**Background**
Workshops that seal housings, pot electronics and spray coatings still guide the valve by hand, and the bead varies. They need a three-axis dispensing robot on its own table, with its controls, for beads, potting and spray.

**Goals**
- Travel 1,000 x 800 x 200 mm; speed 1,000, 1,000 and 500 mm/s.
- Tool load 5 kg, repeatability ±0.05 mm, two-shift duty.
- Work 180 mm tall passes under everything that crosses it, with the tool raised.
- Some work arrives from below on a lift carrier of 650 x 850 mm, which stops level with the table. The tool reaches all of it.
- A damaged cable can be changed with its plugs already fitted.
- Build cost up to €12,000, with tooling spread over three years.

**Constraints**
- 100 a year.
- Floor space 2,000 wide x 1,900 deep, height 1,800 mm, cables included. Work surface 800 to 1,050 mm above the floor. Mass up to 350 kg.
- 220 V single phase, 2 kW; compressed air up to 7 bar.
- Indoors, with dust and light overspray but no flammable vapour.
- Emergency stop to IEC 60204-1: drives lose power, dispensing stops, a raised tool stays up, and nothing restarts without a reset.
- The maker is a mid-sized automation builder with assembly, welding and machining. Local suppliers cast, mould, extrude, forge, print, cut and bend sheet, plate, paint and anodise, and the trade in motion and electrical parts is well stocked. Plate is cut up to 1,500 mm wide.

## Design

### What a bead asks of the machine

The 5 kg tool is a small load. The hard parts are a metre of travel at 1 m/s, a steady path, and clear space over and under the work. I take 3 m/s² as the working acceleration, which reaches full speed in 1²/(2 x 3) = 0.17 m.

### Supporting the beam on one side

| Layout | At the brief's limits | Result |
|---|---|---|
| Work moves under a fixed bridge | An 850 mm carrier plus 1,000 mm of travel fills 1,850 of the 1,900 mm depth, and the carrier stands on a lift | Out |
| Beam carried on both sides | Stiffest, but needs a second guide levelled to the first over a metre, and a second drive or a trailing side | Out on cost |
| Beam carried on the left only | One base axis; its guides take the whole tilting moment | Chosen |

The moment decides whether one side is enough. At full reach the head, tool and load weigh about 16 kg at 1.02 m from the X centreline. The beam weighs about 46 kg, centred near 0.42 m. Together that is about 350 N m. Over rails 124 mm apart it makes a 2.8 kN couple; with the weight, the worst pair of guide blocks sees about 1.6 kN each at rest. Size 20 blocks are rated at 17.8 kN.

X therefore runs front to back at the left, Y overhangs to the right, and Z rides on the front of Y. The controls stand at the right of the table.

### Height under the beam, and twist in the table

The underside of the beam's bracket is 117 mm above the base of X. That alone misses the 180 mm, so X stands on four 100 mm risers, which gives 217 mm.

The risers pass the moment into the table. Two bearers of 76 mm profile run under their bolt lines. A 6 mm plate below and the 12 mm top above close them into a box.

The bracket has a 30 mm foot and a back plate 187 mm high and 20 mm thick. Fourteen M8 screws and two dowels hold Y to it. The last 512 mm of the beam's body is free, so tip stiffness stays open: sag and sway at full reach must be worked out before release.

### One metre a second without whirling

A toothed belt would be cheaper, but it stretches between pulley and carriage whenever a corner reverses the load. For X and Y I choose ball screws with a lead of two diameters, which keeps their speed low.

| Axis | Motor and screw | Speed | Force needed at 3 m/s² | Thrust, rated and peak |
|---|---|---|---|---|
| X | 800 W, 2.5 N m; 25 x 50 | 1,200 rpm | 75 kg x 3 = 225 N | 282, 848 N |
| Y | 400 W, 1.3 N m; 20 x 40 | 1,500 rpm | 21 kg x 3 = 63 N | 183, 551 N |
| Z | 100 W, 0.32 N m; 12 x 10 | 3,000 rpm | 7 kg x (9.8 + 3) = 90 N | 180, 542 N |

Thrust is 2π x torque x 0.9 / lead. The X and Y masses are estimates that include the turning parts; friction comes on top, as do Z's turning parts.

With an assumed root of 21.9 mm and 1,306 mm between bearings, the X screw whirls at 18.85 x 10⁷ x 21.9 / 1,306² = 2,420 rpm. It runs at half of that. For Y, an assumed root of 17 mm gives 18.85 x 10⁷ x 17 / 993² = 3,250 rpm, against 1,500. On each axis a pair of angular contact bearings takes the thrust at one end, and the other end floats.

The Z motor stands behind the slide and drives its screw by a short belt. In line above the screw, its 122 mm body and 25 mm shaft would take 147 of the 200 mm between the head's top plate and the height limit, before any plug or cable bend. The brake holds 0.32 N m; 7 kg on a 10 mm lead asks for 69 x 0.010 / 2π = 0.11 N m.

### Stopping before the end

A sensor trips 1 mm past the stroke. X then carries about 37 J, and peak thrust stops it in 37 / 848 = 44 mm. The rubber buffer begins 45 mm after the sensor. The 1 mm left over is only 1 ms at full speed, so a late stop ends lightly in the buffer. With a dead drive, this urethane ring round the screw takes all the energy: 48 cm³ stand free of its seat, at 0.8 J/cm³, still to be tested.

### Cables, air and the stop circuit

Two cable chains carry the Y and Z cables and the air line. Their lids snap open, and the shelf's cable hole is slit to its end, so a cable goes in with its plugs on. Each axis has its own connector keying.

The stop button's two contacts feed a safety relay. It drops the main contactor, disables drive torque and cuts the valve's supply. X and Y brake dynamically, and the spring brake holds Z. It does so through the belt, so a broken belt would drop the tool. A brake on the screw itself isn't in the model yet; the risk assessment must settle it.

A stop button doesn't keep hands away from a beam that crosses the table at 1 m/s and pushes with up to 848 N. Guarding is a missed need, and the robot can't be released without it: guards all round, with an interlocked loading door that stays locked until the axes stand still, and a stop button and reset outside, as the controllers stand within. They aren't drawn yet. The door and its lock, the reach over the guards, and the opening for the lift carrier, through which a hand gets to the tool from below, have still to be worked out. All this adds cost, and must fit into the 43 kg and the 175 mm of depth that the brief leaves.

### Pieces at a hundred a year

A mould at an assumed €8,000, spread over 300 caps, adds €27 to each before any plastic. Caps are therefore printed. Extrusion dies are kept for constant sections with ribs, slots or thick seats, which bent sheet can't give.

| Family | Material | Process | What it asks of the shape |
|---|---|---|---|
| Table frame | 6063-T6 | Stock profile, sawn and tapped | Square cuts, screws in the ends |
| Table top, apron, bearer plate | 6061-T6 | Laser | Top split beside the opening, as 1,780 x 1,615 exceeds 1,500 both ways |
| Axis bodies, X and Y covers, tray | 6063-T6 | Extrusion; bodies then milled | Constant section, raised strips where seats are cut |
| Carriages, bracket, motor mounts | 6061-T6 | Milling | Flat seats, access from few sides |
| X and Y bearing housings, nut brackets | Steel C45 | Milling and boring | Steel also makes the nut bracket a sensor target |
| Risers | Steel S235 | Sawn tube, laser-cut flanges, weld, face | Ends faced after welding |
| End caps, elbow, controller front | PA12 | Nylon powder printing | Thin walls, local pads at screws |
| Controller sheets | 5052-H32 | Laser, some bent | Clinched nuts and studs |
| Junction box, dispenser chassis | Steel DC01 | Laser and bend | Open corners at the bends |

Rails, screws, motors, bearings, couplings, chains, amplifiers and valves are bought.

### Building and servicing it

1. Build the table with its nuts already in the slots.
2. On the bench, build X and Y on their dowels: rails first, then the screw with its housings as one unit, then motor, carriage and covers. Z's screw, slider, head and motor go onto its body as one unit.
3. Bolt X to its risers and set it on the table; add bracket, Y and Z. One pin in a hole and one in a slot square each axis to the next.
4. Fit shelf and chains, lay in the cables and plug in the controllers.

For greasing, the six screws of a top cover and the end cap away from the motor come off. The cover then slides out lengthwise, as the plate that the carriage carries passes 2 to 3 mm above it. With the lid off and their wires undone, the amplifiers slide out of the controller's back.

### Check against the brief

| Target | Verdict |
|---|---|
| Travel | Met: 1,000 x 800 x 200 mm |
| Speed | Met by calculation: 1,200, 1,500 and 3,000 rpm, with motors rated at 3,000 |
| 5 kg tool | To be tested; drives, guides and brake have margin |
| ±0.05 mm | To be tested, with the beam at full reach, cold and warm: per kelvin the X screw grows 1.13 m x 0.0115 mm/m = 0.013 mm |
| Two-shift duty | Life of guides, screws and chains to be worked out, then tested |
| 180 mm under all that crosses | Met: 217 mm under the beam's bracket, and 200 mm under a valve tip that just touches the table at the bottom of its stroke |
| Carrier 650 x 850 mm | Met: opening 760 x 960 mm; with the carrier centred, the tool passes every edge, by 16 mm at the front, so the lift must centre it that closely |
| Size with cables | To be checked with the guards: 1,780 x about 1,725 x 1,629 mm without them |
| Surface height | Met: 920 mm, within 800 to 1,050 |
| Mass | To be checked once the guards are drawn: 307 kg without them, by estimate |
| Supply and air | Met: 220 V; 1,300 W of motors and 108 W at 24 V leave 592 W of the 2 kW for losses; regulator and gauge go to 7 bar |
| Cable change | Met for the cables between controller and axes; the leads inside an axis end in loose contacts and need its covers off |
| Emergency stop | To be tested and assessed |
| Dust and overspray | To be tested, once the slots along X and Y have sealing lips and the controller's open air slots have filters; neither is drawn yet |
| €12,000 | Not costed; one-sided support, stock profile and printed caps serve it. A costing with guards and tooling is due before release |

These weak spots are still open:
- The carriages leave the covers through slots 14 mm high on X and 12 mm on Y. Behind them only wipers protect guides and nuts. Sealing lips along the slots have to be added.
- Rolled screws with such long leads must be confirmed with the supplier.
- The X motor drives a large inertia for its rotor: 75 kg x (0.050 / 2π)² = 0.0047 kg m², about 30 times an assumed 0.00016 kg m² even in the high-inertia version. Its maker must confirm that ratio before I order it and tune it on the first robot.

design.py (build123d, millimetres) builds the pieces and their assembly, and ends with product, the parts list, where each made piece names the folder of its shop programs. Its other words: bodies: what moves as one, the first standing still; joins: how the copies of a body hold; joints: a tree, each at 0 in the pose drawn; loops: pins that close a linkage; couples: gears, screws, belts and cables; cables: drawn only; order: each copy with the way it comes from, and how far; show: about six seconds of the product at work; yearly: how many are made in a year; spec: the ratings, loads, sizes and flows of such a product; drives: what moves each axis; tools: tool points with their payload. Part 1 of 5:

FILE: design.py
"""Three-axis cantilever dispensing robot on its table, with its two controllers."""

import functools
import itertools
import math
from types import SimpleNamespace as Sizes

from build123d import *


def pair(half, middle=0):
    return [middle - half, middle + half]


def row(first, pitch, count):
    return [first + k * pitch for k in range(count)]


PX, NX, PY, NY, PZ, NZ = (1, 0, 0), (-1, 0, 0), (0, 1, 0), (0, -1, 0), (0, 0, 1), (0, 0, -1)

# ---------------------------------------------------------------- standard sizes
PITCH = {3: 0.5, 4: 0.7, 5: 0.8, 6: 1, 8: 1.25}  # ISO metric coarse
CORE = {3: 2.5, 4: 3.3, 5: 4.2, 6: 5, 8: 6.8}
CLEAR = {3: 3.4, 4: 4.5, 5: 5.5, 6: 6.6, 8: 9}  # ISO 273 medium
COUNTERBORE = {3: 6, 4: 8, 5: 10, 6: 11, 8: 14}
CAP_HEAD = {3: (5.5, 2.5), 4: (7, 3), 5: (8.5, 4), 6: (10, 5), 8: (13, 6)}  # ISO 4762: head, key
BUTTON_HEAD = {3: (5.7, 2), 4: (7.6, 2.5), 5: (9.5, 3), 8: (14, 5)}  # ISO 7380: head, key
SUNK_HEAD = 2.24  # ISO 10642: head over thread diameter
# ISO 2338 m6 pins are pressed into one piece; the other has a hole for one pin and a slot for the second.
DOWEL = Sizes(d=6, length=16, tight=5.98, easy=6.02, slot=2, proud=6)
SMALL_DOWEL = Sizes(d=4, length=12, tight=3.98, easy=4.02, slot=2, proud=4)
NUT = {3: (5.5, 2.4, 4), 4: (7, 3.2, 5), 5: (8, 4.7, 6.2)}  # ISO 7040: flats, height of the hexagon, height over the nylon ring
WASHER = {3: Sizes(bore=3.2, d=7, thick=0.5), 4: Sizes(bore=4.3, d=9, thick=0.8)}  # ISO 7089
TOOTHED = {5: Sizes(bore=5.3, d=10, thick=0.6), 8: Sizes(bore=8.4, d=15, thick=0.8)}  # DIN 6798 A
RING = {5: Sizes(hole=5.3, d=8, neck=7, grams=0.6), 8: Sizes(hole=8.4, d=11.6, neck=11, grams=0.8)}  # crimp ring terminals for 1.5 mm2
CRIMP = Sizes(thick=0.75, barrel=3.3, bore=1.8, barrel_long=4, sleeve=4.3, sleeve_long=10)
CLINCH = {3: Sizes(hole=4.2, d=6.3, height=1.5), 4: Sizes(hole=5.4, d=7.9, height=2)}  # self-clinching nuts
CLINCH_SHANK = 0.9
STUD = Sizes(d=5, length=15)  # self-clinching
INSERT = Sizes(d=5, thread=4, length=6)
TAPPING = Sizes(d=2.9, length=9.5, pilot=2.3)
LEAD_IN = 0.5

# ---------------------------------------------------------------- table
TABLE = Sizes(width=1780, depth=1615, height=920, top=12, opening=(-430, 330, 150, 1110))
PROFILE = Sizes(side=76, pitch=38, slot=8, lip=4.5, chamber=20, deep=12.5, access=7, tapped=20)  # slot 8 framing profile, sold in stock lengths
APRON = Sizes(height=290, thick=6, top=897, inset=34)
SPLICE = Sizes(width=100, thick=6, y=(1130, 1520), holes=(30, row(1160, 110, 4)))  # under the seam of the table's top
GUSSET = Sizes(leg=36, width=28, wall=6, hole=22)
FOOT = Sizes(d=50, height=20, x=785)
LEG_X = pair((TABLE.width - PROFILE.side) / 2)
LEG_Y = pair((TABLE.depth - PROFILE.side) / 2, TABLE.depth / 2)
SLOTS = pair(PROFILE.pitch / 2)
FRAME_TOP = TABLE.height - TABLE.top
SPLICE_PLACE = Location((TABLE.opening[1], SPLICE.y[0], FRAME_TOP - SPLICE.thick))
LEG_LENGTH = FRAME_TOP - FOOT.height
CROSS_LENGTH = TABLE.width - 2 * PROFILE.side
SIDE_LENGTH = TABLE.depth - 2 * PROFILE.side
LEVELS = [FOOT.height + PROFILE.side / 2, FRAME_TOP - PROFILE.side / 2]
NUT_STRIP = Sizes(width=14, thick=5, long=SIDE_LENGTH - 1)
BEARER_PLATE = Sizes(thick=6, inset=4)
RISER = Sizes(height=100, flange=(160, 124), thick=8, tube=(120, 80), wall=4, corner=8, bolts=(134, 100), hole=10, drain=20, y=row(228, 395, 4))

# ---------------------------------------------------------------- guides, screws, bearings and motors
GUIDE_20 = Sizes(name="20", width=20, height=17.5, waist=14.6, pitch=60, screw=5, hole=6, head=9.5, sink=8.5, top=30, gap=4.6,
                 block=44, long=77.5, steel=50.5, holes=(36, 32), deep=6, kn=17.8, rail_grams=2.21, block_grams=300)
GUIDE_15 = Sizes(name="15", width=15, height=15, waist=11, pitch=60, screw=4, hole=4.5, head=7.5, sink=5.3, top=28, gap=4.3,
                 block=34, long=61.4, steel=39.4, holes=(26, 26), deep=5, kn=11.4, rail_grams=1.45, block_grams=180)
GUIDE_MINI = Sizes(name="miniature 15", width=15, height=10, waist=12.6, pitch=40, screw=3, hole=3.5, head=6, sink=4.5, top=16, gap=4,
                   block=32, long=42.1, steel=26.7, holes=(20, 25), deep=4, kn=4.61, rail_grams=1.06, block_grams=59)
# X and Y have rolled screws with a lead of two diameters, so that they stay under their whirling speed at 1000 mm/s
SCREW_25 = Sizes(d=25, lead=50, nut=47, nut_long=57, flange=74, flange_thick=12, flats=56, circle=60, angle=30, bolt=6, end=17, end_long=24,
                 lock=(32, 14), groove=(19, 1.2), nut_grams=658)
SCREW_20 = Sizes(d=20, lead=40, nut=39, nut_long=50, flange=62, flange_thick=10, flats=46, circle=50, angle=30, bolt=5, end=12, end_long=18,
                 lock=(25, 11), groove=(14.3, 1), nut_grams=382)
SCREW_12 = Sizes(d=12, lead=10, nut=24, nut_long=33, flange=42, flange_thick=8, flats=30, circle=32, angle=45, bolt=4, end=8, end_long=20,
                 lock=(16, 7), nut_grams=120)
BEARING_20 = Sizes(pair="7004", single="6004", bore=20, ring=27, outside=42, width=12, lip=36)
BEARING_15 = Sizes(pair="7002", single="6002", bore=15, ring=20.4, outside=32, width=9, lip=28)
BEARING_10 = Sizes(pair="7000", bore=10, ring=15.1, outside=26, width=8, lip=22)
BEARING_8 = Sizes(single="608", bore=8, ring=12.5, outside=22, width=7)
MOTOR_800 = Sizes(watts=800, amps=5, torque=2.5, side=80, long=120, flange=8, pilot=70, circle=90, bolt=5, shaft=19, shaft_long=35, grams=2550, brake="")
MOTOR_400 = Sizes(watts=400, amps=2.8, torque=1.3, side=60, long=100, flange=7, pilot=50, circle=70, bolt=4, shaft=14, shaft_long=30, grams=1230, brake="")
MOTOR_100 = Sizes(watts=100, amps=1, torque=0.32, side=40, long=122, flange=7, pilot=30, circle=46, bolt=4, shaft=8, shaft_long=25, grams=680,
                  brake=" and 24 V holding brake 0.32 N m")
PROUD = 0.3  # the fixed bearings stand so far out of their seat, so that the retainer bears on them alone
PILOT_HIGH = 3
ENCODER_LONG = 24
SHAFT_FLAT = 0.5
BUMPER = Sizes(d=8, height=8, stud=3, stud_long=5)
BUFFER = Sizes(seat=6, squeeze=0.8)  # the urethane rings round the X and Y screws
SENSOR = Sizes(long=24, side=8, hole=-3, seat=4, eye=7, gap=1, trip=1)  # it trips so far past the end of the stroke
SOCKET = Sizes(flange=33, thick=3, holes=25, thread=25, barrel=12, back=22, back_long=8, well=20, well_deep=9, key=2.5, plug=30, plug_long=28, clamp=10)
CODING = {"X": 60, "Y": 100, "Z": 140, "mains": 170}  # degrees from a connector's master key to its second key

# ---------------------------------------------------------------- X and Y modules
# In a module's frame x runs from the motor end along the stroke, y across, and z from the mounting face to the cover.
# From the limit sensor on, the motor stops the axis from full speed within the overtravel. With a dead drive the buffer (outside, bore, length) stops it.
X = Sizes(
    name="X", frame=Plane((-595, TABLE.depth, TABLE.height + RISER.height), x_dir=NY, z_dir=PZ), on="base", moves="beam",
    length=1590, half=100, height=115, crown=360, cover=83, seam=25, shoulder=70, lip=86, skirt=84, cap=20, band=60, plate=(100, 42), socket=40,
    stroke=1000, carriage=250, wing=100, wing_holes=93, wing_x=row(-99, 66, 4), wing_screw=6, deck=117, at=675, cover_holes=28, cover_post=158,
    mount_y=RISER.bolts[0] / 2, mount_x=[TABLE.depth - y - d for y in RISER.y for d in pair(RISER.bolts[1] / 2)],
    guide=GUIDE_20, screw=SCREW_25, bearing=BEARING_20, motor=MOTOR_800,
    floor=14, duct_mouth=16, channel=45, seat=36, ridge=83, rails=62, rail_long=1360, rail_screw=20, blocks=80, axis=56, arch=(39, 88), back=(62, 102),
    motor_at=150, mount=16, mount_foot=56, coupling=44, hub=17, bearing_at=236, housing=44, floating=44, boss=33, foot=14, foot_screw=25, bolt=6, bolts=38.5,
    wing_pin=55, retainer=20, buffer=(48, 28, 46), overtravel=46, bracket=(56, 76), bracket_holes=([26, 46], 31))
Y = Sizes(
    name="Y", frame=Plane((-678, 1055, 1262), x_dir=PX, z_dir=NY), on="beam", moves="head",
    length=1205, half=80, height=92, crown=290, cover=68, seam=22, shoulder=60, lip=70, skirt=72, cap=17, band=48, plate=(80, 32), socket=38,
    stroke=800, carriage=140, wing=93, wing_holes=86, wing_screw=5, deck=95, at=625, cover_holes=21, cover_post=199,
    wing_x=pair(63) + pair(48),  # the inner screws stand clear of the tool plate, for a straight driver
    mount_y=50, mount_x=[38, *row(98, 100, 5), 678], spare_x=row(878, 100, 4), clamp_x=875,
    dowels_x=[68, 638],
    guide=GUIDE_15, screw=SCREW_20, bearing=BEARING_15, motor=MOTOR_400,
    floor=12, duct_mouth=8, channel=36, seat=29, ridge=64, rails=50, rail_long=995, rail_screw=16, blocks=38, axis=45, arch=(31, 70), back=(50, 82),
    motor_at=120, mount=16, mount_foot=46, coupling=32, hub=13, bearing_at=192, housing=36, floating=28, boss=26, foot=10, foot_screw=20, bolt=5, bolts=30.5,
    wing_pin=40, retainer=16, buffer=(40, 23, 28), overtravel=22, bracket=(48, 60), bracket_holes=([23, 40], 25))
MODULE = Sizes(strip=26, relief=1, sole=12, wall=6, rim=7, kerb=3, duct=(16, 6), duct_lip=2, skin=2.5, port=6, gap=2, end_screw=7, lug=(14, 12, 10), dowels=20, sensors=24,
               corner=7, post=14, nose=14, label=(60, 14), cap_grip=12, cover_grip=3, arch_grip=6, plate=1)  # grip: the thickness under a screw's head
for m in (X, Y):
    m.pad = m.height - 6  # underside of the cover's screw ribs
    m.block_top = m.seat + m.guide.top
    m.wing_z = (m.shoulder + MODULE.gap, m.skirt - MODULE.gap)
    m.reach = m.buffer[2] - BUFFER.seat + m.overtravel + m.bracket[0] / 2  # from a housing to the carriage's middle at the end of the stroke
    m.first = m.bearing_at + m.housing + m.reach + m.screw.flange_thick
    m.middle = m.first + m.stroke / 2
    m.floating_at = m.first + m.stroke + m.reach
    m.thread = (m.bearing_at - PROUD + 2 * m.bearing.width, m.floating_at + m.floating - m.bearing.width - 4)
    m.journal_at = m.bearing_at - m.screw.lock[1] - 2
    m.coupling_x = (m.motor_at + m.mount + 2, m.journal_at - 2)
    m.pin_seat = m.wing_z[0] + m.wing_pin - m.deck + 1
    m.housing_top = m.arch[1] - MODULE.gap  # the carriage runs on over both housings
    m.nose_top = m.pad - MODULE.lug[2] - 1  # and its ends under the lugs of the cap
    m.feet = [(m.motor_at + m.mount, m.motor_at + m.mount_foot), (m.bearing_at, m.bearing_at + m.housing), (m.floating_at, m.floating_at + m.floating)]
    m.earth = Plane((m.motor_at - m.motor.long + ENCODER_LONG / 2, 9 - m.channel, m.floor), x_dir=NX, z_dir=PZ).location
    m.bracket_low = m.floor + SENSOR.side + SENSOR.gap
    m.ports = [MODULE.relief + MODULE.port, m.shoulder - MODULE.port]
    m.cover_x = [MODULE.end_screw, m.cover_post, m.length - MODULE.end_screw]
    m.sensor_x = pair((m.stroke + m.bracket[0]) / 2 + SENSOR.trip, m.middle - SENSOR.eye)

# ---------------------------------------------------------------- bracket, shelf and junction box, in the product's frame, and tray, in the X module's
X_CENTRE, X_BASE = X.frame.origin.X, X.frame.origin.Z
Y_START, Y_BACK, Y_CENTRE = Y.frame.origin
BOLT_LINES = pair(RISER.bolts[0] / 2, X_CENTRE)
BEARERS = [x - SLOTS[1] for x in BOLT_LINES]  # each has a slot under a line of the risers' bolts
BRACKET = Sizes(left=X_CENTRE - 120, foot_right=X_CENTRE + 120, right=15, front=812, ledge=985, blend=70, low=X_BASE + X.deck, thick=30,
                rebate=9, back=20, top=1345, bolts=row(-680, 110, 7), shelf_screws=row(-610, 200, 4), seat=20.5, sunk=9, grip=9)
SHELF = Sizes(left=-838, right=240, width=75, thick=10, duct=(-812, 1052), duct_d=22, slit=16)
REAR = Y_BACK + BRACKET.back
SHELF_Y, SHELF_TOP = REAR - SHELF.width / 2, BRACKET.top + SHELF.thick
BOX = Sizes(long=170, inside=50, sheet=1.5, notch=4, gap=0.5, posts_x=-724, posts_y=pair(29, SHELF_Y))
TRAY = Sizes(width=150, thick=8, top=10, flange=(8, 24), screw_z=18, screws=row(70, 290, 6), grooves=[22, 46, 66, 89, 135], recess=(97, 112),
             slit=4, lip=1.5, chamber=(9, 4))

# ---------------------------------------------------------------- Z module; x runs down from the top of its body
PLATE = Sizes(long=144, high=2 * Y.wing, thick=20, seat=12.5)
Z = Sizes(
    name="Z", frame=Plane((Y_START + Y.at, Y_BACK - Y.deck - PLATE.thick, 1590), x_dir=NZ, z_dir=NY), on="head", moves="tool",
    length=358, half=32, height=62, wall=3, cover=24, stroke=200, slider=108, at=232, deck=72, head=10, cap=29, foot=12, corner=4,
    box_long=150, box_cap=18, cover_holes=16, bracket_x=185,
    box=65, box_wall=2.5,  # a stock tube
    guide=GUIDE_MINI, screw=SCREW_12, bearing=BEARING_10, motor=MOTOR_100,
    seat=8, kerb=2, ledge=(17, 12), axis=40, rail_long=310, middle=200, rail_screw=12, block_x=[44, 88], core=22, boss=16, well=6, retainer=13,
    port_y=27.5, ports=[6, 40], mount_y=22, mount_x=row(250, 35, 3), cap_y=27, cap_z=[-45, 16], bumper_y=17, overtravel=5,
    dowels_x=[267, 342], end_dowels=20, post=5, bridge=10,
    sensors=[(73.5, -21, -1), (332.5, 21, 1)], duct=5, duct_x=138, duct_y=20.5, wing=42, short_wing=38, tool_holes=[(14, -37), (30, -37), (14, 37), (98, 37)],
    adjust=1.5, grip=6, cap_grip=23, box_grip=13)
ELBOW = Sizes(half=17.5, reach=39, rise=16, flange=(27, 4), screws=22, channel=22)
BELT = Sizes(pitch=3, teeth=75, width=9, back=0.8, land=0.38, tooth=1.1)  # HTD 3M
PULLEY = Sizes(teeth=24, flange=26, flange_thick=1.2, face=10.3, hub=16, hub_long=7.5, at=-14)
MOTOR_PLATE = Sizes(half=22, front=42, thick=5, slot=5, slots=(14.5, 32))  # about the motor's axis
PULLEY_R = PULLEY.teeth * BELT.pitch / (2 * math.pi)
BELT_SPAN = (BELT.teeth - PULLEY.teeth) * BELT.pitch / 2
Z.motor_z = Z.axis - BELT_SPAN
Z.bearing_at = Z.well - Z.head
Z.journal_at = Z.bearing_at - Z.screw.lock[1] - 1
Z.thread = (Z.bearing_at - PROUD + 2 * Z.bearing.width, Z.length + 2)
Z.block_top = Z.seat + Z.guide.top
Z.pad = Z.height - Z.wall
Z.first = Z.boss + BUMPER.height + Z.overtravel + Z.screw.flange_thick  # the slider's upper end at the top of its stroke
Z.box_ports = pair(Z.port_y, -Z.box / 2)
Z.post_long = Z.box_long - 1  # so that the cap seats on the tube alone
Z.ear, Z.neck = Z.half - Z.wall - 1, Z.ports[1] + 8
Z.groove = (-Z.guide.width / 2, Z.guide.width / 2 + 2)  # the rail lies against its first side
Z.earth = Plane((Z.box_long + 8, -13, 0), x_dir=PY, z_dir=NZ).location
Z.cover_x = [Z.boss / 2, Z.length + Z.foot / 2]
Z.socket_z = ELBOW.half - ELBOW.reach - Z.box
Z_CENTRE, Z_BACK, Z_TOP = Z.frame.origin
TOOL_PLATE = Sizes(start=6, long=287, width=84, thick=10, holes_x=[228, 243, 258, 286], holes_y=28, bar_x=[236, 278], bar_y=-35.5)
# The bar hangs plumb, with its hole 17 beside the Z body: a valve up to 32 across passes over the whole stroke.
TOOL_BAR = Sizes(width=40, thick=5, long=307, foot=66, bend=5, hole=8, hole_at=52, at=(-102, Z_BACK - Z.deck, 1010))
TOOL_BAR_PLACE = Location(TOOL_BAR.at)

# ---------------------------------------------------------------- cable chains; x runs from the fixed end along the lower run
LINK = Sizes(pitch=44, height=38, cheek=5, play=0.2, pin=10, bar=4, horn=10, end=30, end_hole=22, slack=3, most=39)
X_CHAIN = Sizes(name="X", on="base", moves="beam", width=96, radius=120, lower=15, bend=9, upper=12, still=11, holes=30, grams=62,
                way=NY, end=(-783, REAR - SHELF.width - 5, SHELF_TOP + LINK.height / 2))
Y_CHAIN = Sizes(name="Y", on="beam", moves="head", width=71, radius=70, lower=23, bend=5, upper=7, still=19, holes=17, grams=52,
                way=PX, turn=180, start=(-640, SHELF_Y, SHELF_TOP + LINK.height / 2))


def headings(chain, travel=0):
    """The direction of each link, in degrees, once the moving end has gone so far along the lower run."""
    turn = math.radians(chain.turn)
    spread = turn / math.tan(turn / 2)  # a sloping upper run opens the loop as it gets shorter
    upper = travel / LINK.pitch / (spread - 2)
    start, arc = chain.lower - 1 + upper * (spread - 1), chain.bend - upper * spread
    return [chain.turn * min(max((k - start) / arc, 0), 1) for k in range(chain.lower + chain.bend - 1 + chain.upper)]


def pins(chain):
    steps = [Vector(LINK.pitch, 0, 0).rotate(Axis.Y, -a) for a in headings(chain)]
    return list(itertools.accumulate(steps, initial=Vector()))


X_CHAIN.turn = 180
for _ in range(20):  # the upper run slopes until it spans from the tray to the shelf
    X_CHAIN.turn += (pins(X_CHAIN)[-1].Z - (SHELF_TOP - X_BASE - TRAY.top)) / 10
X_CHAIN.start = (X_CHAIN.end[0], X_CHAIN.end[1] + pins(X_CHAIN)[-1].X, X_BASE + TRAY.top + LINK.height / 2)
for chain in (X_CHAIN, Y_CHAIN):
    chain.frame = Plane(chain.start, x_dir=chain.way, z_dir=PZ)
Y_CHAIN.end = tuple(Y_CHAIN.frame.from_local_coords(pins(Y_CHAIN)[-1]))
ARM = Sizes(sheet=4, bend=8, low=1394, neck=1420, gusset=11, knee=1429, x=(44, 115), top=Y_CHAIN.end[2] - LINK.height / 2, reach=REAR - Z_BACK)  # the chain bracket behind Z

CABLE = Sizes(d=7, lane=7.4, power=(6, 5), trigger=5, lead=3.5, mains=3, wire=2.4, tube=4, x_riser=-740, bend=3.2,  # mains: 1.5 mm2, earth too; bend: radius over diameter
              y_loop=[(-112, 85, 40), (-100, 148, 22), (-40, 128, 8), (-36, 0, 0), (0, 0, 0)])  # from the shelf to the Y plug
CLIP = Sizes(x=[-400, 20, 440], width=18, tab=6, wall=2, drop=63, z=FRAME_TOP - PROFILE.side / 2 + SLOTS[1])  # on the back of the table
AIR_LINE = Sizes(x=-711, lane=10, coupling=(80, 38))  # from the dispenser through both chains to the head
TOP_EARTH = Plane((520, TABLE.depth, TABLE.height - TABLE.top / 2), x_dir=PX, z_dir=PY).location  # in the bare edge of the table's top
FRAME_EARTH = Plane((360, TABLE.depth, CLIP.z), x_dir=PX, z_dir=PY).location
HANK = Sizes(x=(-826, -726), y=(1250, 1590), turns=3, rise=18)  # spare cable, coiled on the tray

# ---------------------------------------------------------------- controllers; the origin is the middle of the case's lower front edge
CASE = Sizes(width=360, depth=270, height=135, sheet=2, foot=(30, 15), feet=(136, [20, 250]), screws_x=171, screws_y=[30, 240], screws_z=[8, 127],
             ribs=row(12, 10, 12), bezel=22, wall=3, panel=94, stop=(-134, 58), switch=(134, 58), ports=[3, 41], port_z=37, grip=17,
             web=(-3, -6), ledge=(-15, 13))
CASE_PLACE = Location((694, 645, TABLE.height + CASE.foot[1]))
VENT = Sizes(x=135, pitch=5, slot=(2.5, 7), rows=[(10, (99, 114)), (4, (95, 118))])
RACK = Sizes(axes="XZY", amplifiers=row(38, 51, 3), amplifier=50, processor_x=-68, processor=48, vent_x=-16, vent=54, rim=3, deep=150, body=(15, 119.7), face=1.5, lip=12,
             screws=[9.5, 125.5], socket=(7, 36), port_z=[34, 67], long_port_z=42, inlet=(-110, 64), rows=row(28.5, 19.5, 5), slot=15,
             duct=(19.5, 59, 114), end_wall=6, fan_z=92, earth_y=-122)
RACK.cards = pair(RACK.processor / 4, RACK.processor_x)
RACK.screws_x = [*RACK.cards, RACK.vent_x, *RACK.amplifiers]
RACK.bodies = [pair(width / 2 - RACK.rim, x) for x, width in [(RACK.processor_x, RACK.processor), *((x, RACK.amplifier) for x in RACK.amplifiers)]]
RACK_FACE = CASE.depth + CASE.sheet
RACK_END = RACK_FACE - RACK.deep
RACK_RAIL = Sizes(side=15, long=328, tail=(-94, 5), play=0.3, screws=pair(145) + [0], y=[CASE.depth - 7.5, 160])
GRILLE = Sizes(x=-155, pitch=4, slot=2, rows=[(16, 119, 18), (16, 98, 18), (7, 82, 8), (3, 68.5, 13), (7, 16.5, 13)])  # slots, height of their middle, length
UNITS = {"Contactor": ((45, 58, 57), (-135, 120)), "Mains filter": ((50, 70, 30), (-135, 205)), "Safety relay": ((70, 46, 75), (-127, 63))}  # size, place
UNIT_LUG = Sizes(side=10, thick=4)
SUPPLY_PLACE = Location((99, 73, CASE.sheet), (0, 0, 180))
EARTH_POINTS = {name: Plane(origin, x_dir=ring, z_dir=way).location for name, origin, ring, way in (
    ("inlet", (-140, CASE.depth, 44), PX, NY), ("table", (-120, RACK_FACE, 34), NZ, PY), ("floor", (-100, 205, CASE.sheet), PY, PZ),
    ("supply", (-20, 98, CASE.sheet), PX, PZ), ("lid", (-100, 150, CASE.height - CASE.sheet), PY, NZ),
    *((axis, (x, 180, CASE.sheet), PY, PZ) for axis, x in zip(RACK.axes, row(2, -18, 3))))}
AMPLIFIER_EARTH = Plane((0, RACK.earth_y, RACK.body[1]), x_dir=PY, z_dir=PZ).location
BOARD = Sizes(size=(90, 60), thick=1.6, holes=(82, 52), hole=3.2, standoff=8, in_case=(-40, 60), in_dispenser=(55, 90),
              supply=(24, 21), keypad=(24, -21), load=(-26, 21), serial=(-26, -21))  # its sockets
PANEL_PLANE = Plane((0, -27, 95), x_dir=PX, z_dir=(0, -8, 1))  # the sloping middle of the bezel
KEYPAD = Sizes(size=(116, 46), at=(0, 7), window=(-12, 8), keys=[(x, -14) for x in row(-41, 13.5, 7)])
DISPLAY = Sizes(window=(62, 14), body=(72, 22, 12), foil=1)
PORT = Sizes(face=(30.8, 12.5), flange=1, rear=(19.3, 10.7), cut=(20.5, 11.4), holes=25, hole=3.1, shell=6, long_holes=47)  # D-sub 9 and 25, IEC 60807-3
JACK = Sizes(d=2.85, pitch=0.635, flats=4.75, high=5, long=8, nut=1.6)  # its jack posts, 4-40 UNC
HOOD = Sizes(size=(33, 15), long=40, neck=14)
DISPENSER = Sizes(width=232, depth=210, height=78, wall=2.5, corner=7.5, sheet=2, play=0.5, hem=34, ear=(11, 25), foot=(20, 8), feet=(95, [25, 185]),
                  vacuum=(-96, 52), outlet=(-96, 22), regulator=(-60, 38), gauge=(-13, 38), inlet=(-60, 38), socket=(60, 40),
                  line=(-25, 38))
VALVE = Sizes(at=(-85, 120), width=18, long=36, height=20, coil=27, holes=20, standoff=6)
VALVE.low = DISPENSER.wall + VALVE.standoff
DISPENSER_PLACE = CASE_PLACE * Location((3, 52, CASE.height + DISPENSER.foot[1]))
TIMER_KEYPAD = Sizes(size=(82, 56), at=(58, 41), window=(0, 13), keys=[(x, y) for x in (-25, -13, -1, 16, 27) for y in (-8, -19)])
MAINS_PLUG = Sizes(d=36, long=50, pin=4.8, pins=19)  # CEE 7/7
MAINS_PLUG_PLACE = Plane((LEG_X[1] - 120, TABLE.depth + 50, MAINS_PLUG.d / 2), x_dir=PY, z_dir=PX).location
FRONT_PLANE = Plane((0, 0, 0), x_dir=PX, z_dir=NY)

# ---------------------------------------------------------------- fan, power supply, stop button and mains switch, from their data sheets
FAN_S = 40  # side of the square frame
FAN_T = 20  # depth of the frame
FAN_P = 32  # pitch of the four screw holes
FAN_HOLE = 3.5  # screw hole
FAN_FL = 3.5  # thickness of each of the two flanges
FAN_BORE = 37.4  # air duct's inner diameter
FAN_HUB = 22  # rotor hub's diameter
FAN_BLADES = 7  # blades
FAN_ARMS = 3  # struts that hold the motor
FAN_ARM = 2.5  # depth of the struts
FAN_WIRE = 1.2  # lead's outer diameter

SUPPLY_L = 129  # length
SUPPLY_W = 97  # width
SUPPLY_H = 30  # height
SUPPLY_HOLES = [[-52.5, -38.5], [-52.5, 38.5], [52.5, -38.5], [52.5, 38.5]]  # threaded holes in the base, x and y
SUPPLY_THREAD = 3  # their thread
SUPPLY_SCREW_IN = 2  # how deep a screw may enter the base
SUPPLY_ENDS = 7  # screw terminals
SUPPLY_PITCH = 9.5  # terminals, centre to centre
SUPPLY_STEP = 17  # length of the terminals' end
SUPPLY_VENTS = [12, 10]  # ventilation holes along and across
SUPPLY_VENT_X = -8.5  # middle of the ventilation holes
SUPPLY_FAN = []  # fan diameter; none if it cools by itself

STOP_D = 22  # threaded body in the hole
STOP_COLLAR = 29.5  # collar diameter
STOP_COLLAR_H = 11  # collar height
STOP_HEAD = 30  # mushroom head diameter
STOP_HEAD_H = 19  # head height
STOP_RISE = 39  # head's top above the panel, without a key
STOP_TRAVEL = 5  # travel to the latch
STOP_KEY_D = 0  # lock barrel in the head, 0 for twist release
STOP_PANEL = 2  # panel thickness that it is drawn for
STOP_MAX_PANEL = 5  # thickest panel
STOP_NUT = 29  # fixing ring diameter
STOP_NUT_H = 6  # fixing ring height
STOP_DEEP = 47  # depth behind the panel's front, without solder tabs
STOP_BLOCK_W = 10  # width of one contact block
STOP_BLOCK_L = 38  # length of the contact blocks
STOP_BLOCKS = 2  # contact blocks side by side
STOP_SCREW = 5.5  # head of a terminal screw, turned from behind (0: solder tabs)
STOP_TERM_W = 0  # solder tab's width (0: screw terminals)
STOP_TERM_T = 0  # solder tab's thickness
STOP_TERM_L = 0  # solder tab's length

SWITCH_L = 31  # rim length, in front of the panel
SWITCH_W = 25  # rim width
SWITCH_RIM = 2.2  # rim thickness
SWITCH_CUT_L = 28.5  # cut-out length
SWITCH_CUT_W = 22  # cut-out width
SWITCH_PANEL_MIN = 0.8  # thinnest panel
SWITCH_PANEL_MAX = 3  # thickest panel
SWITCH_DEPTH = 17  # body depth behind the panel's front, without the tabs
SWITCH_TILT = 8  # tilt of the rocker to either side
SWITCH_TAB_W = 6.3  # width of the push-on tabs
SWITCH_TAB_L = 9  # length of the tabs
SWITCH_TABS = [[0, -5.5], [0, 5.5], [10, -5.5], [10, 5.5]]  # tabs' places, x and y


# ================================================================ features
def spots(way, x, y, z):
    """A place at each combination of x, y and z, with its own z along way."""
    points = itertools.product(*(v if isinstance(v, (list, tuple)) else [v] for v in (x, y, z)))
    return [Plane(p, x_dir=PY if way[0] else PX, z_dir=way).location for p in points]


def outline(*corners):
    """A sketch through corners (x, y), or (x, y, radius) where they are rounded."""
    with BuildSketch() as sketch:
        Polygon(*[c[:2] for c in corners], align=None)
        for radius in sorted({c[2] for c in corners if len(c) > 2}):
            wanted = [Vector(c[:2]) for c in corners if c[2:] == (radius,)]
            fillet([v for v in sketch.vertices() if any((Vector(v) - w).length < 1e-5 for w in wanted)], radius)
    return sketch.sketch


def flipped(corners):
    return [(-c[0], *c[1:]) for c in reversed(corners)]


def symmetric(*half):
    return outline(*half, *flipped(half))


def rectangle(xs, ys, radius=0):
    return outline(*[(x, y, radius) if radius else (x, y) for x, y in ((xs[0], ys[0]), (xs[1], ys[0]), (xs[1], ys[1]), (xs[0], ys[1]))])


def along_x(sketch, start, end, mode=Mode.ADD):
    extrude(Plane.YZ.offset(start) * sketch, amount=end - start, dir=PX, mode=mode)


def along_y(sketch, start, end, mode=Mode.ADD):
    extrude(Plane.XZ.offset(-start) * sketch, amount=end - start, dir=PY, mode=mode)


def along_z(sketch, start, end, mode=Mode.ADD):
    extrude(Plane.XY.offset(start) * sketch, amount=end - start, dir=PZ, mode=mode)


def block(xs, ys, zs, mode=Mode.ADD):
    with Locations((sum(xs) / 2, sum(ys) / 2, sum(zs) / 2)):
        Box(*(abs(b - a) for a, b in (xs, ys, zs)), mode=mode)


def turned(*profile):
    """Revolves corners (radius, z) about z."""
    revolve(Plane.XZ * outline(*profile), Axis.Z)


def boss(places, d, height, mode=Mode.ADD):
    with Locations(*places):
        Cylinder(d / 2, height, align=(Align.CENTER, Align.CENTER, Align.MIN), mode=mode)


def drill(places, d, depth):
    with Locations(*places):
        Cylinder(d / 2, depth, align=(Align.CENTER, Align.CENTER, Align.MAX), mode=Mode.SUBTRACT)


def sink(places, small, large):
    with Locations(*places):
        Cone(small / 2, large / 2, (large - small) / 2, align=(Align.CENTER, Align.CENTER, Align.MAX), mode=Mode.SUBTRACT)


def seat(places, d, depth):
    """A bored or reamed seat with its lead-in."""
    drill(places, d, depth)
    sink(places, d, d + 2 * LEAD_IN)


def dowel_seats(places, depth, size=DOWEL):
    """A hole for the first pin of a pair, and a slot that points at it for the second."""
    hole, slot = places
    seat([hole], size.easy, depth)
    mouth = Plane(slot.position, x_dir=hole.position - slot.position, z_dir=Plane(slot).z_dir)
    extrude(mouth * oblong(size.slot + size.easy, size.easy), amount=-depth, mode=Mode.SUBTRACT)


def oblong(long, wide):
    with BuildSketch() as sketch:
        SlotOverall(long, wide)
    return sketch.sketch


def tap_through(places, d, depth):
    drill(places, d, depth)


def tap_blind(places, d, depth):
    drill(places, d, depth)
    drill(places, CORE[d], depth + 3 * PITCH[d])


def counterbore(places, d, grip, above):
    """For a socket screw whose head bears at each place."""
    drill(places, CLEAR[d], grip)
    boss(places, COUNTERBORE[d], above, Mode.SUBTRACT)


def countersink(places, d, depth):
    drill(places, CLEAR[d], depth)
    sink(places, CLEAR[d], SUNK_HEAD * d)


def hexagon(flats, start, end, mode=Mode.ADD):
    along_z(outline(*[tuple(Vector(flats / math.sqrt(3), 0).rotate(Axis.Z, 60 * k))[:2] for k in range(6)]), start, end, mode)


def angle_section(a, b, thick, radius):
    """A bent strip with its outer corner at the origin and legs a and b, either of which may be negative."""
    tx, ty = math.copysign(thick, a), math.copysign(thick, b)
    return outline((0, 0, radius + thick), (a, 0), (a, ty), (tx, ty, radius), (tx, b), (0, b))


# ---------------------------------------------------------------- hole patterns that two pieces and their screws share
def rail_x(m):
    count = int((m.rail_long - 14) // m.guide.pitch) + 1
    return row(m.middle - (count - 1) * m.guide.pitch / 2, m.guide.pitch, count)


def block_spots(guide, xs, ys, z):
    return [p for x in xs for y in ys for p in spots(PZ, pair(guide.holes[0] / 2, x), pair(guide.holes[1] / 2, y), z)]


def nut_spots(screw, x, z):
    reach = Vector(screw.circle / 2, 0).rotate(Axis.Z, screw.angle)
    return spots(NX, x, pair(reach.X), pair(reach.Y, z))


def square_spots(way, x, half, z):
    return spots(way, x, pair(half), pair(half, z))


def motor_half(motor):
    return motor.circle / 2 * math.cos(math.radians(45))


def foot_spots(m, way, foot, z):
    """The four bolts of a housing or motor mount whose foot runs from one x to another."""
    return spots(way, [foot[0] + m.bolt + 2, foot[1] - m.bolt - 2], pair(m.bolts), z)


def foot_dowels(m, way, foot):
    return spots(way, sum(foot) / 2, pair(MODULE.dowels), m.floor)


def socket_spots(place, z=0):
    return [place * p for p in spots(PZ, pair(SOCKET.holes / 2), pair(SOCKET.holes / 2), z)]


def riser_spots(way, z):
    return [p for y in RISER.y for p in spots(way, pair(RISER.bolts[0] / 2, X_CENTRE), pair(RISER.bolts[1] / 2, y), z)]


def bearer_plate_spots(z):
    """Where the plate under the bearers laps the cross members."""
    return spots(NZ, [BEARERS[0] + SLOTS[0], BEARERS[1] + SLOTS[1]], [y + s for y in LEG_Y for s in SLOTS], z)


def top_spots(z):
    return spots(PZ, [x + s for x in LEG_X for s in SLOTS], [y + s for y in LEG_Y for s in SLOTS], z)


def splice_spots(z):
    return spots(NZ, pair(SPLICE.holes[0], TABLE.opening[1]), SPLICE.holes[1], z)


def apron_spots(y):
    return spots(NY, pair(LEG_X[1] + SLOTS[1]), y, pair(APRON.height / 2 - APRON.inset))


def beam_spots(y):
    return spots(PY, [Y_START + x for x in Y.mount_x], y, pair(Y.mount_y, Y_CENTRE))


def chain_spots(chain, moving, lift=0):
    """The two screws of a chain's end bracket, on the face that carries it."""
    pin = pins(chain)[-1 if moving else 0]
    return [chain.frame.location * p for p in spots(PZ, pin.X - LINK.end_hole, pair(chain.holes), pin.Z - LINK.height / 2 + lift)]


def tool_spots(way, z):
    return [p for x, y in Z.tool_holes for p in spots(way, x, y, z)]


def bar_spots(z):
    return [Z.frame.location * p for p in spots(NZ, [Z.at + x for x in TOOL_PLATE.bar_x], TOOL_PLATE.bar_y, z)]


def board_spots(at, z):
    return spots(PZ, pair(BOARD.holes[0] / 2, at[0]), pair(BOARD.holes[1] / 2, at[1]), z)


def unit_spots(size, at, z):
    """A lug at each of two opposite corners."""
    return [p for side in (1, -1) for p in spots(PZ, *(middle + side * (long - UNIT_LUG.side) / 2 for middle, long in zip(at, size)), z)]


def supply_spots():
    return [SUPPLY_PLACE * p for x, y in SUPPLY_HOLES for p in spots(NZ, x, y, -CASE.sheet)]


def within(frame, places):
    """Places of the product, seen from a piece that stands at frame."""
    return [frame.inverse() * p for p in places]


# ================================================================ table
@functools.cache
def profile_section():
    half = PROFILE.side / 2
    slot = symmetric((PROFILE.slot / 2, half + 1), (PROFILE.slot / 2, half - PROFILE.lip), (PROFILE.chamber / 2, half - PROFILE.lip),
                     (PROFILE.chamber / 2, half - 7), (4.5, half - PROFILE.deep))
    hollow = symmetric((12.5, 0), (12.5, 23.5), (6, 30), (6, half - PROFILE.lip))
    with BuildSketch() as section:
        RectangleRounded(PROFILE.side, PROFILE.side, 3)
        with PolarLocations(0, 4):
            add([*(Pos(x, 0) * slot for x in SLOTS), hollow], mode=Mode.SUBTRACT)
        with GridLocations(PROFILE.pitch, PROFILE.pitch, 2, 2):
            Circle(CORE[8] / 2, mode=Mode.SUBTRACT)
    return section.sketch


def leg_access_spots():  # the key reaches the members' end screws through the floors of the slots
    heights = [z + s - FOOT.height for z in LEVELS for s in SLOTS]
    return spots(PX, PROFILE.side / 2, SLOTS, heights) + spots(PY, SLOTS, PROFILE.side / 2, heights)


def bearer_access_spots():
    return spots(PX, PROFILE.side / 2, SLOTS, [CROSS_LENGTH / 2 + x + s for x in BEARERS for s in SLOTS])


def make_table_leg():
    with BuildPart() as leg:
        extrude(profile_section(), amount=LEG_LENGTH)
        tap_through(spots(PZ, SLOTS, SLOTS, LEG_LENGTH), 8, 15)
        drill(leg_access_spots(), PROFILE.access, PROFILE.side)
    return leg.part


def member(length, access=()):
    with BuildPart() as profile:
        extrude(profile_section(), amount=length)
        tap_through(spots(NZ, SLOTS, SLOTS, 0) + spots(PZ, SLOTS, SLOTS, length), 8, PROFILE.tapped)
        if access:
            drill(access, PROFILE.access, PROFILE.side)
    return profile.part


def make_cross_member():
    return member(CROSS_LENGTH)


def make_top_cross_member():
    return member(CROSS_LENGTH, bearer_access_spots())


def make_side_member():
    return member(SIDE_LENGTH)


def make_nut_strip():  # as long as a bearer's slot, so that its holes lie under those of the risers
    with BuildPart() as strip:
        block(pair(NUT_STRIP.width / 2), pair(NUT_STRIP.long / 2), pair(NUT_STRIP.thick / 2))
        tap_through(spots(PZ, 0, [y + d - TABLE.depth / 2 for y in RISER.y for d in pair(RISER.bolts[1] / 2)], NUT_STRIP.thick / 2), 8, NUT_STRIP.thick)
    return strip.part


def make_bearer_plate():  # closes the two bearers and the table's top to a box, against the twist of the beam
    with BuildPart() as plate:
        extrude(rectangle((BEARERS[0] - PROFILE.side / 2, BEARERS[1] + PROFILE.side / 2), (BEARER_PLATE.inset, TABLE.depth - BEARER_PLATE.inset), 6), amount=BEARER_PLATE.thick)
        drill(riser_spots(NZ, 0) + bearer_plate_spots(0), CLEAR[8], BEARER_PLATE.thick)
    return plate.part


def table_top(xs):  # in two plates that butt beside the opening, as the laser takes 1500 across
    with BuildPart() as top:
        extrude(rectangle(pair(TABLE.width / 2), (0, TABLE.depth), 3), amount=TABLE.top)
        extrude(rectangle(TABLE.opening[:2], TABLE.opening[2:], 6), amount=TABLE.top, mode=Mode.SUBTRACT)
        countersink(top_spots(TABLE.top), 8, TABLE.top)
        drill(riser_spots(PZ, TABLE.top), CLEAR[8], TABLE.top)
        tap_blind(splice_spots(0), 4, 7.5)
        tap_blind(within(Pos(0, 0, FRAME_TOP), [TOP_EARTH]), 5, 10)
        block(xs, (0, TABLE.depth), (0, TABLE.top), Mode.INTERSECT)
    return top.part


def make_left_table_top():
    return table_top((-TABLE.width / 2, TABLE.opening[1]))


def make_right_table_top():
    return table_top((TABLE.opening[1], TABLE.width / 2))


def make_splice_plate():
    with BuildPart() as plate:
        extrude(rectangle(pair(SPLICE.width / 2), (0, SPLICE.y[1] - SPLICE.y[0]), 6), amount=SPLICE.thick)
        drill(within(SPLICE_PLACE, splice_spots(FRAME_TOP - SPLICE.thick)), CLEAR[4], SPLICE.thick)
    return plate.part


def make_apron():
    with BuildPart() as apron:
        along_y(rectangle(pair(TABLE.width / 2), pair(APRON.height / 2), 2), -APRON.thick, 0)
        drill(apron_spots(-APRON.thick), CLEAR[8], APRON.thick)
    return apron.part


def make_riser_flange():
    with BuildPart() as flange:
        with BuildSketch():
            RectangleRounded(*RISER.flange, 6)
            with GridLocations(*RISER.bolts, 2, 2):
                Circle(RISER.hole / 2, mode=Mode.SUBTRACT)
            Circle(RISER.drain / 2, mode=Mode.SUBTRACT)  # drains the plating bath
        extrude(amount=RISER.thick)
    return flange.part


def make_riser_tube():
    with BuildPart() as tube:
        with BuildSketch():
            RectangleRounded(*RISER.tube, RISER.corner)
            RectangleRounded(*(side - 2 * RISER.wall for side in RISER.tube), RISER.corner - RISER.wall, mode=Mode.SUBTRACT)
        extrude(amount=RISER.height - 2 * RISER.thick)
    return tube.part


# ================================================================ X and Y modules
def body_section(m, stock=0):
    """A U with hollow shoulders for the rails, two mounting strips and a duct for the sensors' leads; stock stands on the faces that are milled."""
    inner, outer = pair(MODULE.strip / 2, m.mount_y)
    kerb, duct, rim = m.rails - m.guide.width / 2, MODULE.duct[0] / 2, m.half - MODULE.rim
    mouth, under = m.duct_mouth / 2, m.floor - MODULE.duct_lip
    lip = [(mouth, under, 0.5), (duct, under, 1)] if mouth < duct else []  # keeps the leads in the duct of a body that stands on edge
    section = symmetric(
        (inner, MODULE.relief), (inner, -stock), (outer, -stock), (outer, MODULE.relief), (m.half, MODULE.relief, 3), (m.half, m.seam),
        (m.half - 3, m.seam), (m.half - 3, m.seam + 4, 1), (rim, m.seam + 4, 1), (rim, MODULE.sole, 2), (m.ridge, MODULE.sole, 2),
        (m.ridge, m.seat + stock), (kerb + stock, m.seat + stock), (kerb + stock, m.seat + MODULE.kerb), (m.channel, m.seat + MODULE.kerb, 1),
        (m.channel, m.floor + stock), (mouth, m.floor + stock), *lip, (duct, m.floor - MODULE.duct[1], 2))
    hollow = rectangle((m.channel + MODULE.wall, m.ridge - MODULE.wall), (MODULE.sole, m.seat - 9), 2)
    return section - hollow - hollow.mirror(Plane.YZ)


def axis_body(m):
    with BuildPart() as body:
        along_x(body_section(m), 0, m.length)
        tap_through(spots(PZ, rail_x(m), pair(m.rails), m.seat), m.guide.screw, 10)
        tap_through(spots(NZ, m.mount_x, pair(m.mount_y), 0), 8, MODULE.sole + 1)
        for foot in m.feet:
            tap_through(foot_spots(m, PZ, foot, m.floor), m.bolt, m.floor)
            seat(foot_dowels(m, PZ, foot), DOWEL.tight, m.floor)
        tap_through([m.earth], 5, m.floor)
        for way, x in ((NX, 0), (PX, m.length)):
            tap_blind(spots(way, x, pair(m.half - MODULE.port), m.ports[0]), 4, 12)
        tap_through(spots(PZ, [x + SENSOR.hole for x in m.sensor_x], MODULE.sensors, m.floor), 3, m.floor)
        if m is X:
            tap_through(spots(NY, TRAY.screws, -m.half, TRAY.screw_z), 5, MODULE.rim + 1)
        else:
            tap_through(spots(NZ, m.spare_x, pair(m.mount_y), 0), 8, MODULE.sole + 1)
            tap_through(spots(NZ, m.clamp_x, 0, MODULE.relief), 4, m.floor)
            seat(spots(NZ, m.dowels_x, -m.mount_y, 0), DOWEL.tight, MODULE.sole + 1)
    return body.part


def side_cover_section(m):
    """About the middle of its length and its outer face, so that it serves on both sides."""
    port, low = 2 * MODULE.port - 2, m.seam + 1
    lip = [(m.lip - m.half, m.shoulder, 1), (m.lip - m.half, m.shoulder - MODULE.skin, 1), (-port, m.shoulder - MODULE.skin, 1)]
    return outline((0, low), (0, m.shoulder, 3), *(lip if m.half - m.lip > port else [(-port, m.shoulder, 1)]), (-port, m.shoulder - port, 3),
                   (-MODULE.skin, m.shoulder - port, 2), (-MODULE.skin, low)) - Pos(-MODULE.port, m.ports[1]) * disc(CORE[4])


def disc(d):
    with BuildSketch() as sketch:
        Circle(d / 2)
    return sketch.sketch


def side_cover(m):
    with BuildPart() as cover:
        along_x(side_cover_section(m), *pair(m.length / 2))
        for way in (NX, PX):
            tap_through(spots(way, way[0] * m.length / 2, -MODULE.port, m.ports[1]), 4, 12)
    return cover.part


def crowned(m, low, grow=0):
    """The outline of the top cover, filled down to low and grown all round."""
    with BuildSketch() as crown:
        with Locations((0, m.height - m.crown)):
            Circle(m.crown + grow)
        add(rectangle(pair(m.cover + grow), (low, 2 * m.height)), mode=Mode.INTERSECT)
        fillet(crown.vertices().group_by(Axis.Y)[-1], MODULE.corner + grow)
    return crown.sketch


def cover_section(m):
    with BuildSketch() as section:
        add(crowned(m, m.skirt))
        add(crowned(m, m.skirt - 1, -MODULE.skin), mode=Mode.SUBTRACT)
        for y in pair(m.cover_holes):  # ribs under the screws
            add(rectangle(pair(6, y), (m.pad, m.height - 2.3)))
        line = m.height - m.band**2 / (2 * m.crown)
        for y in pair(m.band):
            add(outline((y - 1.5, line + 1), (y, line - 0.5), (y + 1.5, line + 1)), mode=Mode.SUBTRACT)
    return section.sketch


def top_cover(m):
    with BuildPart() as cover:
        along_x(cover_section(m), 0, m.length)
        counterbore(spots(PZ, m.cover_x, pair(m.cover_holes), m.pad + MODULE.cover_grip), 4, MODULE.cover_grip, 4)
    return cover.part

def end_cap(m, socket):
    """Lies against x = 0. The motor's end carries the socket, the far end a name plate."""
    wall, lug = 4, MODULE.lug
    with BuildPart() as cap:
        along_x(rectangle(pair(m.half), (MODULE.relief, m.shoulder), 3) + crowned(m, m.shoulder - 5), -m.cap, 0)
        fillet(cap.faces().sort_by(Axis.X)[0].edges(), 1.5)
        along_y(outline((-m.cap, m.shoulder + 4), (4 - m.cap, m.height - 7), (11 - m.cap, m.height + 1), (-m.cap, m.height + 1)), *pair(m.band), Mode.SUBTRACT)
        along_x(rectangle(pair(m.half - 2 * MODULE.port), (MODULE.relief + wall, m.shoulder - wall), 3), wall - m.cap, 0, Mode.SUBTRACT)
        along_x(rectangle(pair(m.cover - wall), (m.seam, m.pad - lug[2]), 3), 2 * wall - m.cap, 0, Mode.SUBTRACT)
        for y in pair(m.cover_holes):
            block((0, lug[0]), pair(lug[1] / 2, y), (m.pad - lug[2], m.pad))
        drill(spots(PZ, MODULE.end_screw, pair(m.cover_holes), m.pad), INSERT.d, lug[2])
        counterbore(spots(NX, -MODULE.cap_grip, pair(m.half - MODULE.port), m.ports), 4, MODULE.cap_grip, m.cap)
        if m is X:
            along_x(Pos(0, m.skirt) * oblong(*MODULE.label), -m.cap, MODULE.skin - m.cap, Mode.SUBTRACT)
        if socket:
            (place,) = spots(NX, -m.cap, 0, m.socket)
            block((wall - m.cap, 2 * wall - m.cap), pair(SOCKET.flange / 2), pair(SOCKET.flange / 2, m.socket))
            drill([place], SOCKET.back + 0.5, m.cap)
            drill(socket_spots(place), TAPPING.pilot, m.cap)
        else:
            along_x(rectangle(pair(m.plate[0] / 2 + 0.5), pair(m.plate[1] / 2 + 0.5, m.socket), 2), -m.cap, MODULE.plate - m.cap, Mode.SUBTRACT)
    return cap.part


def name_plate(m):
    with BuildPart() as plate:
        with BuildSketch():
            RectangleRounded(*m.plate, 2)
        extrude(amount=MODULE.plate)
    return plate.part


def carriage_section(m):
    """Sits on the blocks, arches over the nut and reaches out through the slots beside the cover."""
    edge, (low, high) = m.rails + m.guide.block / 2, m.wing_z
    return symmetric(m.arch, (m.arch[0], m.block_top), (edge, m.block_top), (edge, low), (m.wing, low), (m.wing, high), (m.back[0], high), m.back)


def block_seat(m):
    """Where the heads of the blocks' screws bear, and their length."""
    length = 4 * (m.guide.screw - 1)
    return m.block_top + length - (m.guide.deep - 1), length


def carriage(m):
    with BuildPart() as part:
        along_x(carriage_section(m), *pair(m.carriage / 2))
        counterbore(block_spots(m.guide, pair(m.blocks), pair(m.rails), block_seat(m)[0]), m.guide.screw, 12, 30)
        counterbore(spots(PZ, [x - m.bracket[0] / 2 for x in m.bracket_holes[0]], pair(m.bracket_holes[1]), m.arch[1] + MODULE.arch_grip), m.bolt, MODULE.arch_grip, 10)
        tap_through(spots(PZ, m.wing_x, pair(m.wing_holes), m.wing_z[1]), m.wing_screw, 11)
        seat(spots(PZ, 0, pair(m.wing_holes), m.wing_z[1]), DOWEL.tight, 11)
        for x in pair(m.carriage / 2):
            block(pair(MODULE.nose, x), pair(m.back[0]), (m.nose_top, m.back[1]), Mode.SUBTRACT)
    return part.part


def cheek(m):
    with BuildPart() as part:
        along_x(rectangle((m.band + 4, m.wing), (m.wing_z[1], m.deck)) - crowned(m, m.shoulder - 5, MODULE.skin), *pair(m.carriage / 2))
        drill(spots(PZ, m.wing_x, m.wing_holes, m.deck), CLEAR[m.wing_screw], m.deck)
        seat(spots(NZ, 0, m.wing_holes, m.wing_z[1]), DOWEL.easy, m.deck)
    return part.part


def nut_bracket(m):  # of steel, so that it is the limit sensors' flag too
    with BuildPart() as bracket:
        along_x(rectangle(pair(m.bracket[1] / 2), (m.bracket_low, m.arch[1]), 1), 0, m.bracket[0])
        seat(spots(NX, 0, 0, m.axis), m.screw.nut, m.screw.nut_long - m.screw.flange_thick + 1)
        drill(spots(NX, 0, 0, m.axis), m.buffer[1], m.bracket[0])  # the wall round this hole meets the far buffer
        tap_blind(nut_spots(m.screw, 0, m.axis), m.screw.bolt, 12)
        tap_blind(spots(PZ, m.bracket_holes[0], pair(m.bracket_holes[1]), m.arch[1]), m.bolt, 12)
    return bracket.part


def foot_holes(m, foot):
    drill(foot_spots(m, NZ, foot, m.floor), CLEAR[m.bolt], m.foot)
    dowel_seats(foot_dowels(m, NZ, foot), DOWEL.proud + 1)


def housing_block(m, long, top, buffer_face):
    """What both housings have: a boss on two feet, a way for the screw, and the seat of a buffer."""
    along_x(symmetric((m.channel - 0.5, m.floor), (m.channel - 0.5, m.floor + m.foot), (m.boss, m.floor + m.foot), (m.boss, top)), 0, long)
    drill(spots(NX, 0, 0, m.axis), m.bearing.lip, long)
    seat(spots(*buffer_face, 0, m.axis), m.buffer[0] - BUFFER.squeeze, BUFFER.seat)
    foot_holes(m, (0, long))


def fixed_housing(m):
    post = m.cover_post > m.bearing_at
    with BuildPart() as housing:
        housing_block(m, m.housing, m.pad if post else m.housing_top, (PX, m.housing))
        seat(spots(NX, 0, 0, m.axis), m.bearing.outside, 2 * m.bearing.width - PROUD)
        tap_blind(square_spots(NX, 0, m.retainer, m.axis), 4, 8)
        if post:
            block((MODULE.post, m.housing), pair(m.boss), (m.housing_top, m.pad), Mode.SUBTRACT)
            tap_blind(spots(PZ, m.cover_post - m.bearing_at, pair(m.cover_holes), m.pad), 4, 9)
    return housing.part


def floating_housing(m):
    with BuildPart() as housing:
        housing_block(m, m.floating, m.housing_top, (NX, 0))
        seat(spots(PX, m.floating, 0, m.axis), m.bearing.outside, m.bearing.width + 7)
    return housing.part


def motor_mount(m):  # an angle, dowelled in line with the housings
    with BuildPart() as mount:
        block((0, m.mount), pair(m.channel - 0.5), (m.floor, m.pad if m.cover_post < m.bearing_at else m.pad - 2))
        block((m.mount, m.mount_foot), pair(m.channel - 0.5), (m.floor, m.floor + m.foot))
        seat(spots(NX, 0, 0, m.axis), m.motor.pilot, PILOT_HIGH + 1)
        drill(spots(NX, 0, 0, m.axis), m.coupling + 2, m.mount)
        tap_blind(square_spots(NX, 0, motor_half(m.motor), m.axis), m.motor.bolt, 11)
        foot_holes(m, (m.mount, m.mount_foot))
        if m.cover_post < m.bearing_at:
            tap_blind(spots(PZ, m.cover_post - m.motor_at, pair(m.cover_holes), m.pad), 4, 9)
    return mount.part


def retainer(m, screw):  # clamps the outer rings of the fixed bearings, and is as thick as its screws
    with BuildPart() as plate:
        with BuildSketch():
            RectangleRounded(2 * (m.retainer + screw + 2), 2 * (m.retainer + screw + 2), 5)
            Circle(m.bearing.lip / 2, mode=Mode.SUBTRACT)
            with GridLocations(2 * m.retainer, 2 * m.retainer, 2, 2):
                Circle(CLEAR[screw] / 2, mode=Mode.SUBTRACT)
        extrude(amount=screw)
    return plate.part


def make_x_body():
    return axis_body(X)


def make_y_body():
    return axis_body(Y)


def make_x_side_cover():
    return side_cover(X)


def make_y_side_cover():
    return side_cover(Y)


def make_x_top_cover():
    return top_cover(X)


def make_y_top_cover():
    return top_cover(Y)


def make_x_motor_cap():
    return end_cap(X, socket=True)


def make_y_motor_cap():
    return end_cap(Y, socket=True)


def make_x_end_cap():
    return end_cap(X, socket=False)


def make_y_end_cap():
    return end_cap(Y, socket=False)


def make_x_name_plate():
    return name_plate(X)


def make_y_name_plate():
    return name_plate(Y)


def make_x_carriage():
    return carriage(X)


def make_y_carriage():
    return carriage(Y)


def make_x_cheek():
    return cheek(X)


def make_y_cheek():
    return cheek(Y)


def make_x_nut_bracket():
    return nut_bracket(X)


def make_y_nut_bracket():
    return nut_bracket(Y)


def make_x_fixed_housing():
    return fixed_housing(X)


def make_y_fixed_housing():
    return fixed_housing(Y)


def make_x_floating_housing():
    return floating_housing(X)


def make_y_floating_housing():
    return floating_housing(Y)


def make_x_motor_mount():
    return motor_mount(X)


def make_y_motor_mount():
    return motor_mount(Y)


def make_x_retainer():
    return retainer(X, 4)


def make_y_retainer():
    return retainer(Y, 4)


def make_z_retainer():
    return retainer(Z, 3)


# ================================================================ bracket, shelf, tray and junction box
BRACKET_PLACE = Location((BRACKET.left, REAR, BRACKET.low))
BRACKET_LONG = BRACKET.right - BRACKET.left
SHELF_PLACE = Location((SHELF.left, SHELF_Y, BRACKET.top))
BOX_PLACE = Location((SHELF.left, SHELF_Y, SHELF_TOP + BOX.inside + BOX.sheet))
TRAY_PLACE = X.frame.location * Location((0, -X.half, 0))


def wing_spots(m, z):
    return [m.frame.location * p for p in spots(PZ, [m.at + x for x in m.wing_x], pair(m.wing_holes), m.deck + z)]


def make_bracket_foot():
    foot, front, ledge = BRACKET.foot_right - BRACKET.left, BRACKET.front - REAR, BRACKET.ledge - REAR
    with BuildPart() as plate:
        extrude(outline((0, 0), (0, front, 4), (foot, front, 4), (foot, ledge, BRACKET.blend), (BRACKET_LONG, ledge, 4), (BRACKET_LONG, 0)), amount=BRACKET.thick)
        block((0, BRACKET_LONG), (-BRACKET.back, 0), (BRACKET.thick - BRACKET.rebate, BRACKET.thick), Mode.SUBTRACT)
        counterbore(within(BRACKET_PLACE, wing_spots(X, BRACKET.seat)), X.wing_screw, BRACKET.seat, BRACKET.thick)
        counterbore(spots(NZ, [x - BRACKET.left for x in BRACKET.bolts], -BRACKET.back / 2, BRACKET.sunk), 8, BRACKET.thick, BRACKET.sunk)
        dowel_seats(within(BRACKET_PLACE, [X.frame.location * p for p in spots(NZ, X.at, pair(X.wing_holes), X.deck)]), X.pin_seat)
    return plate.part
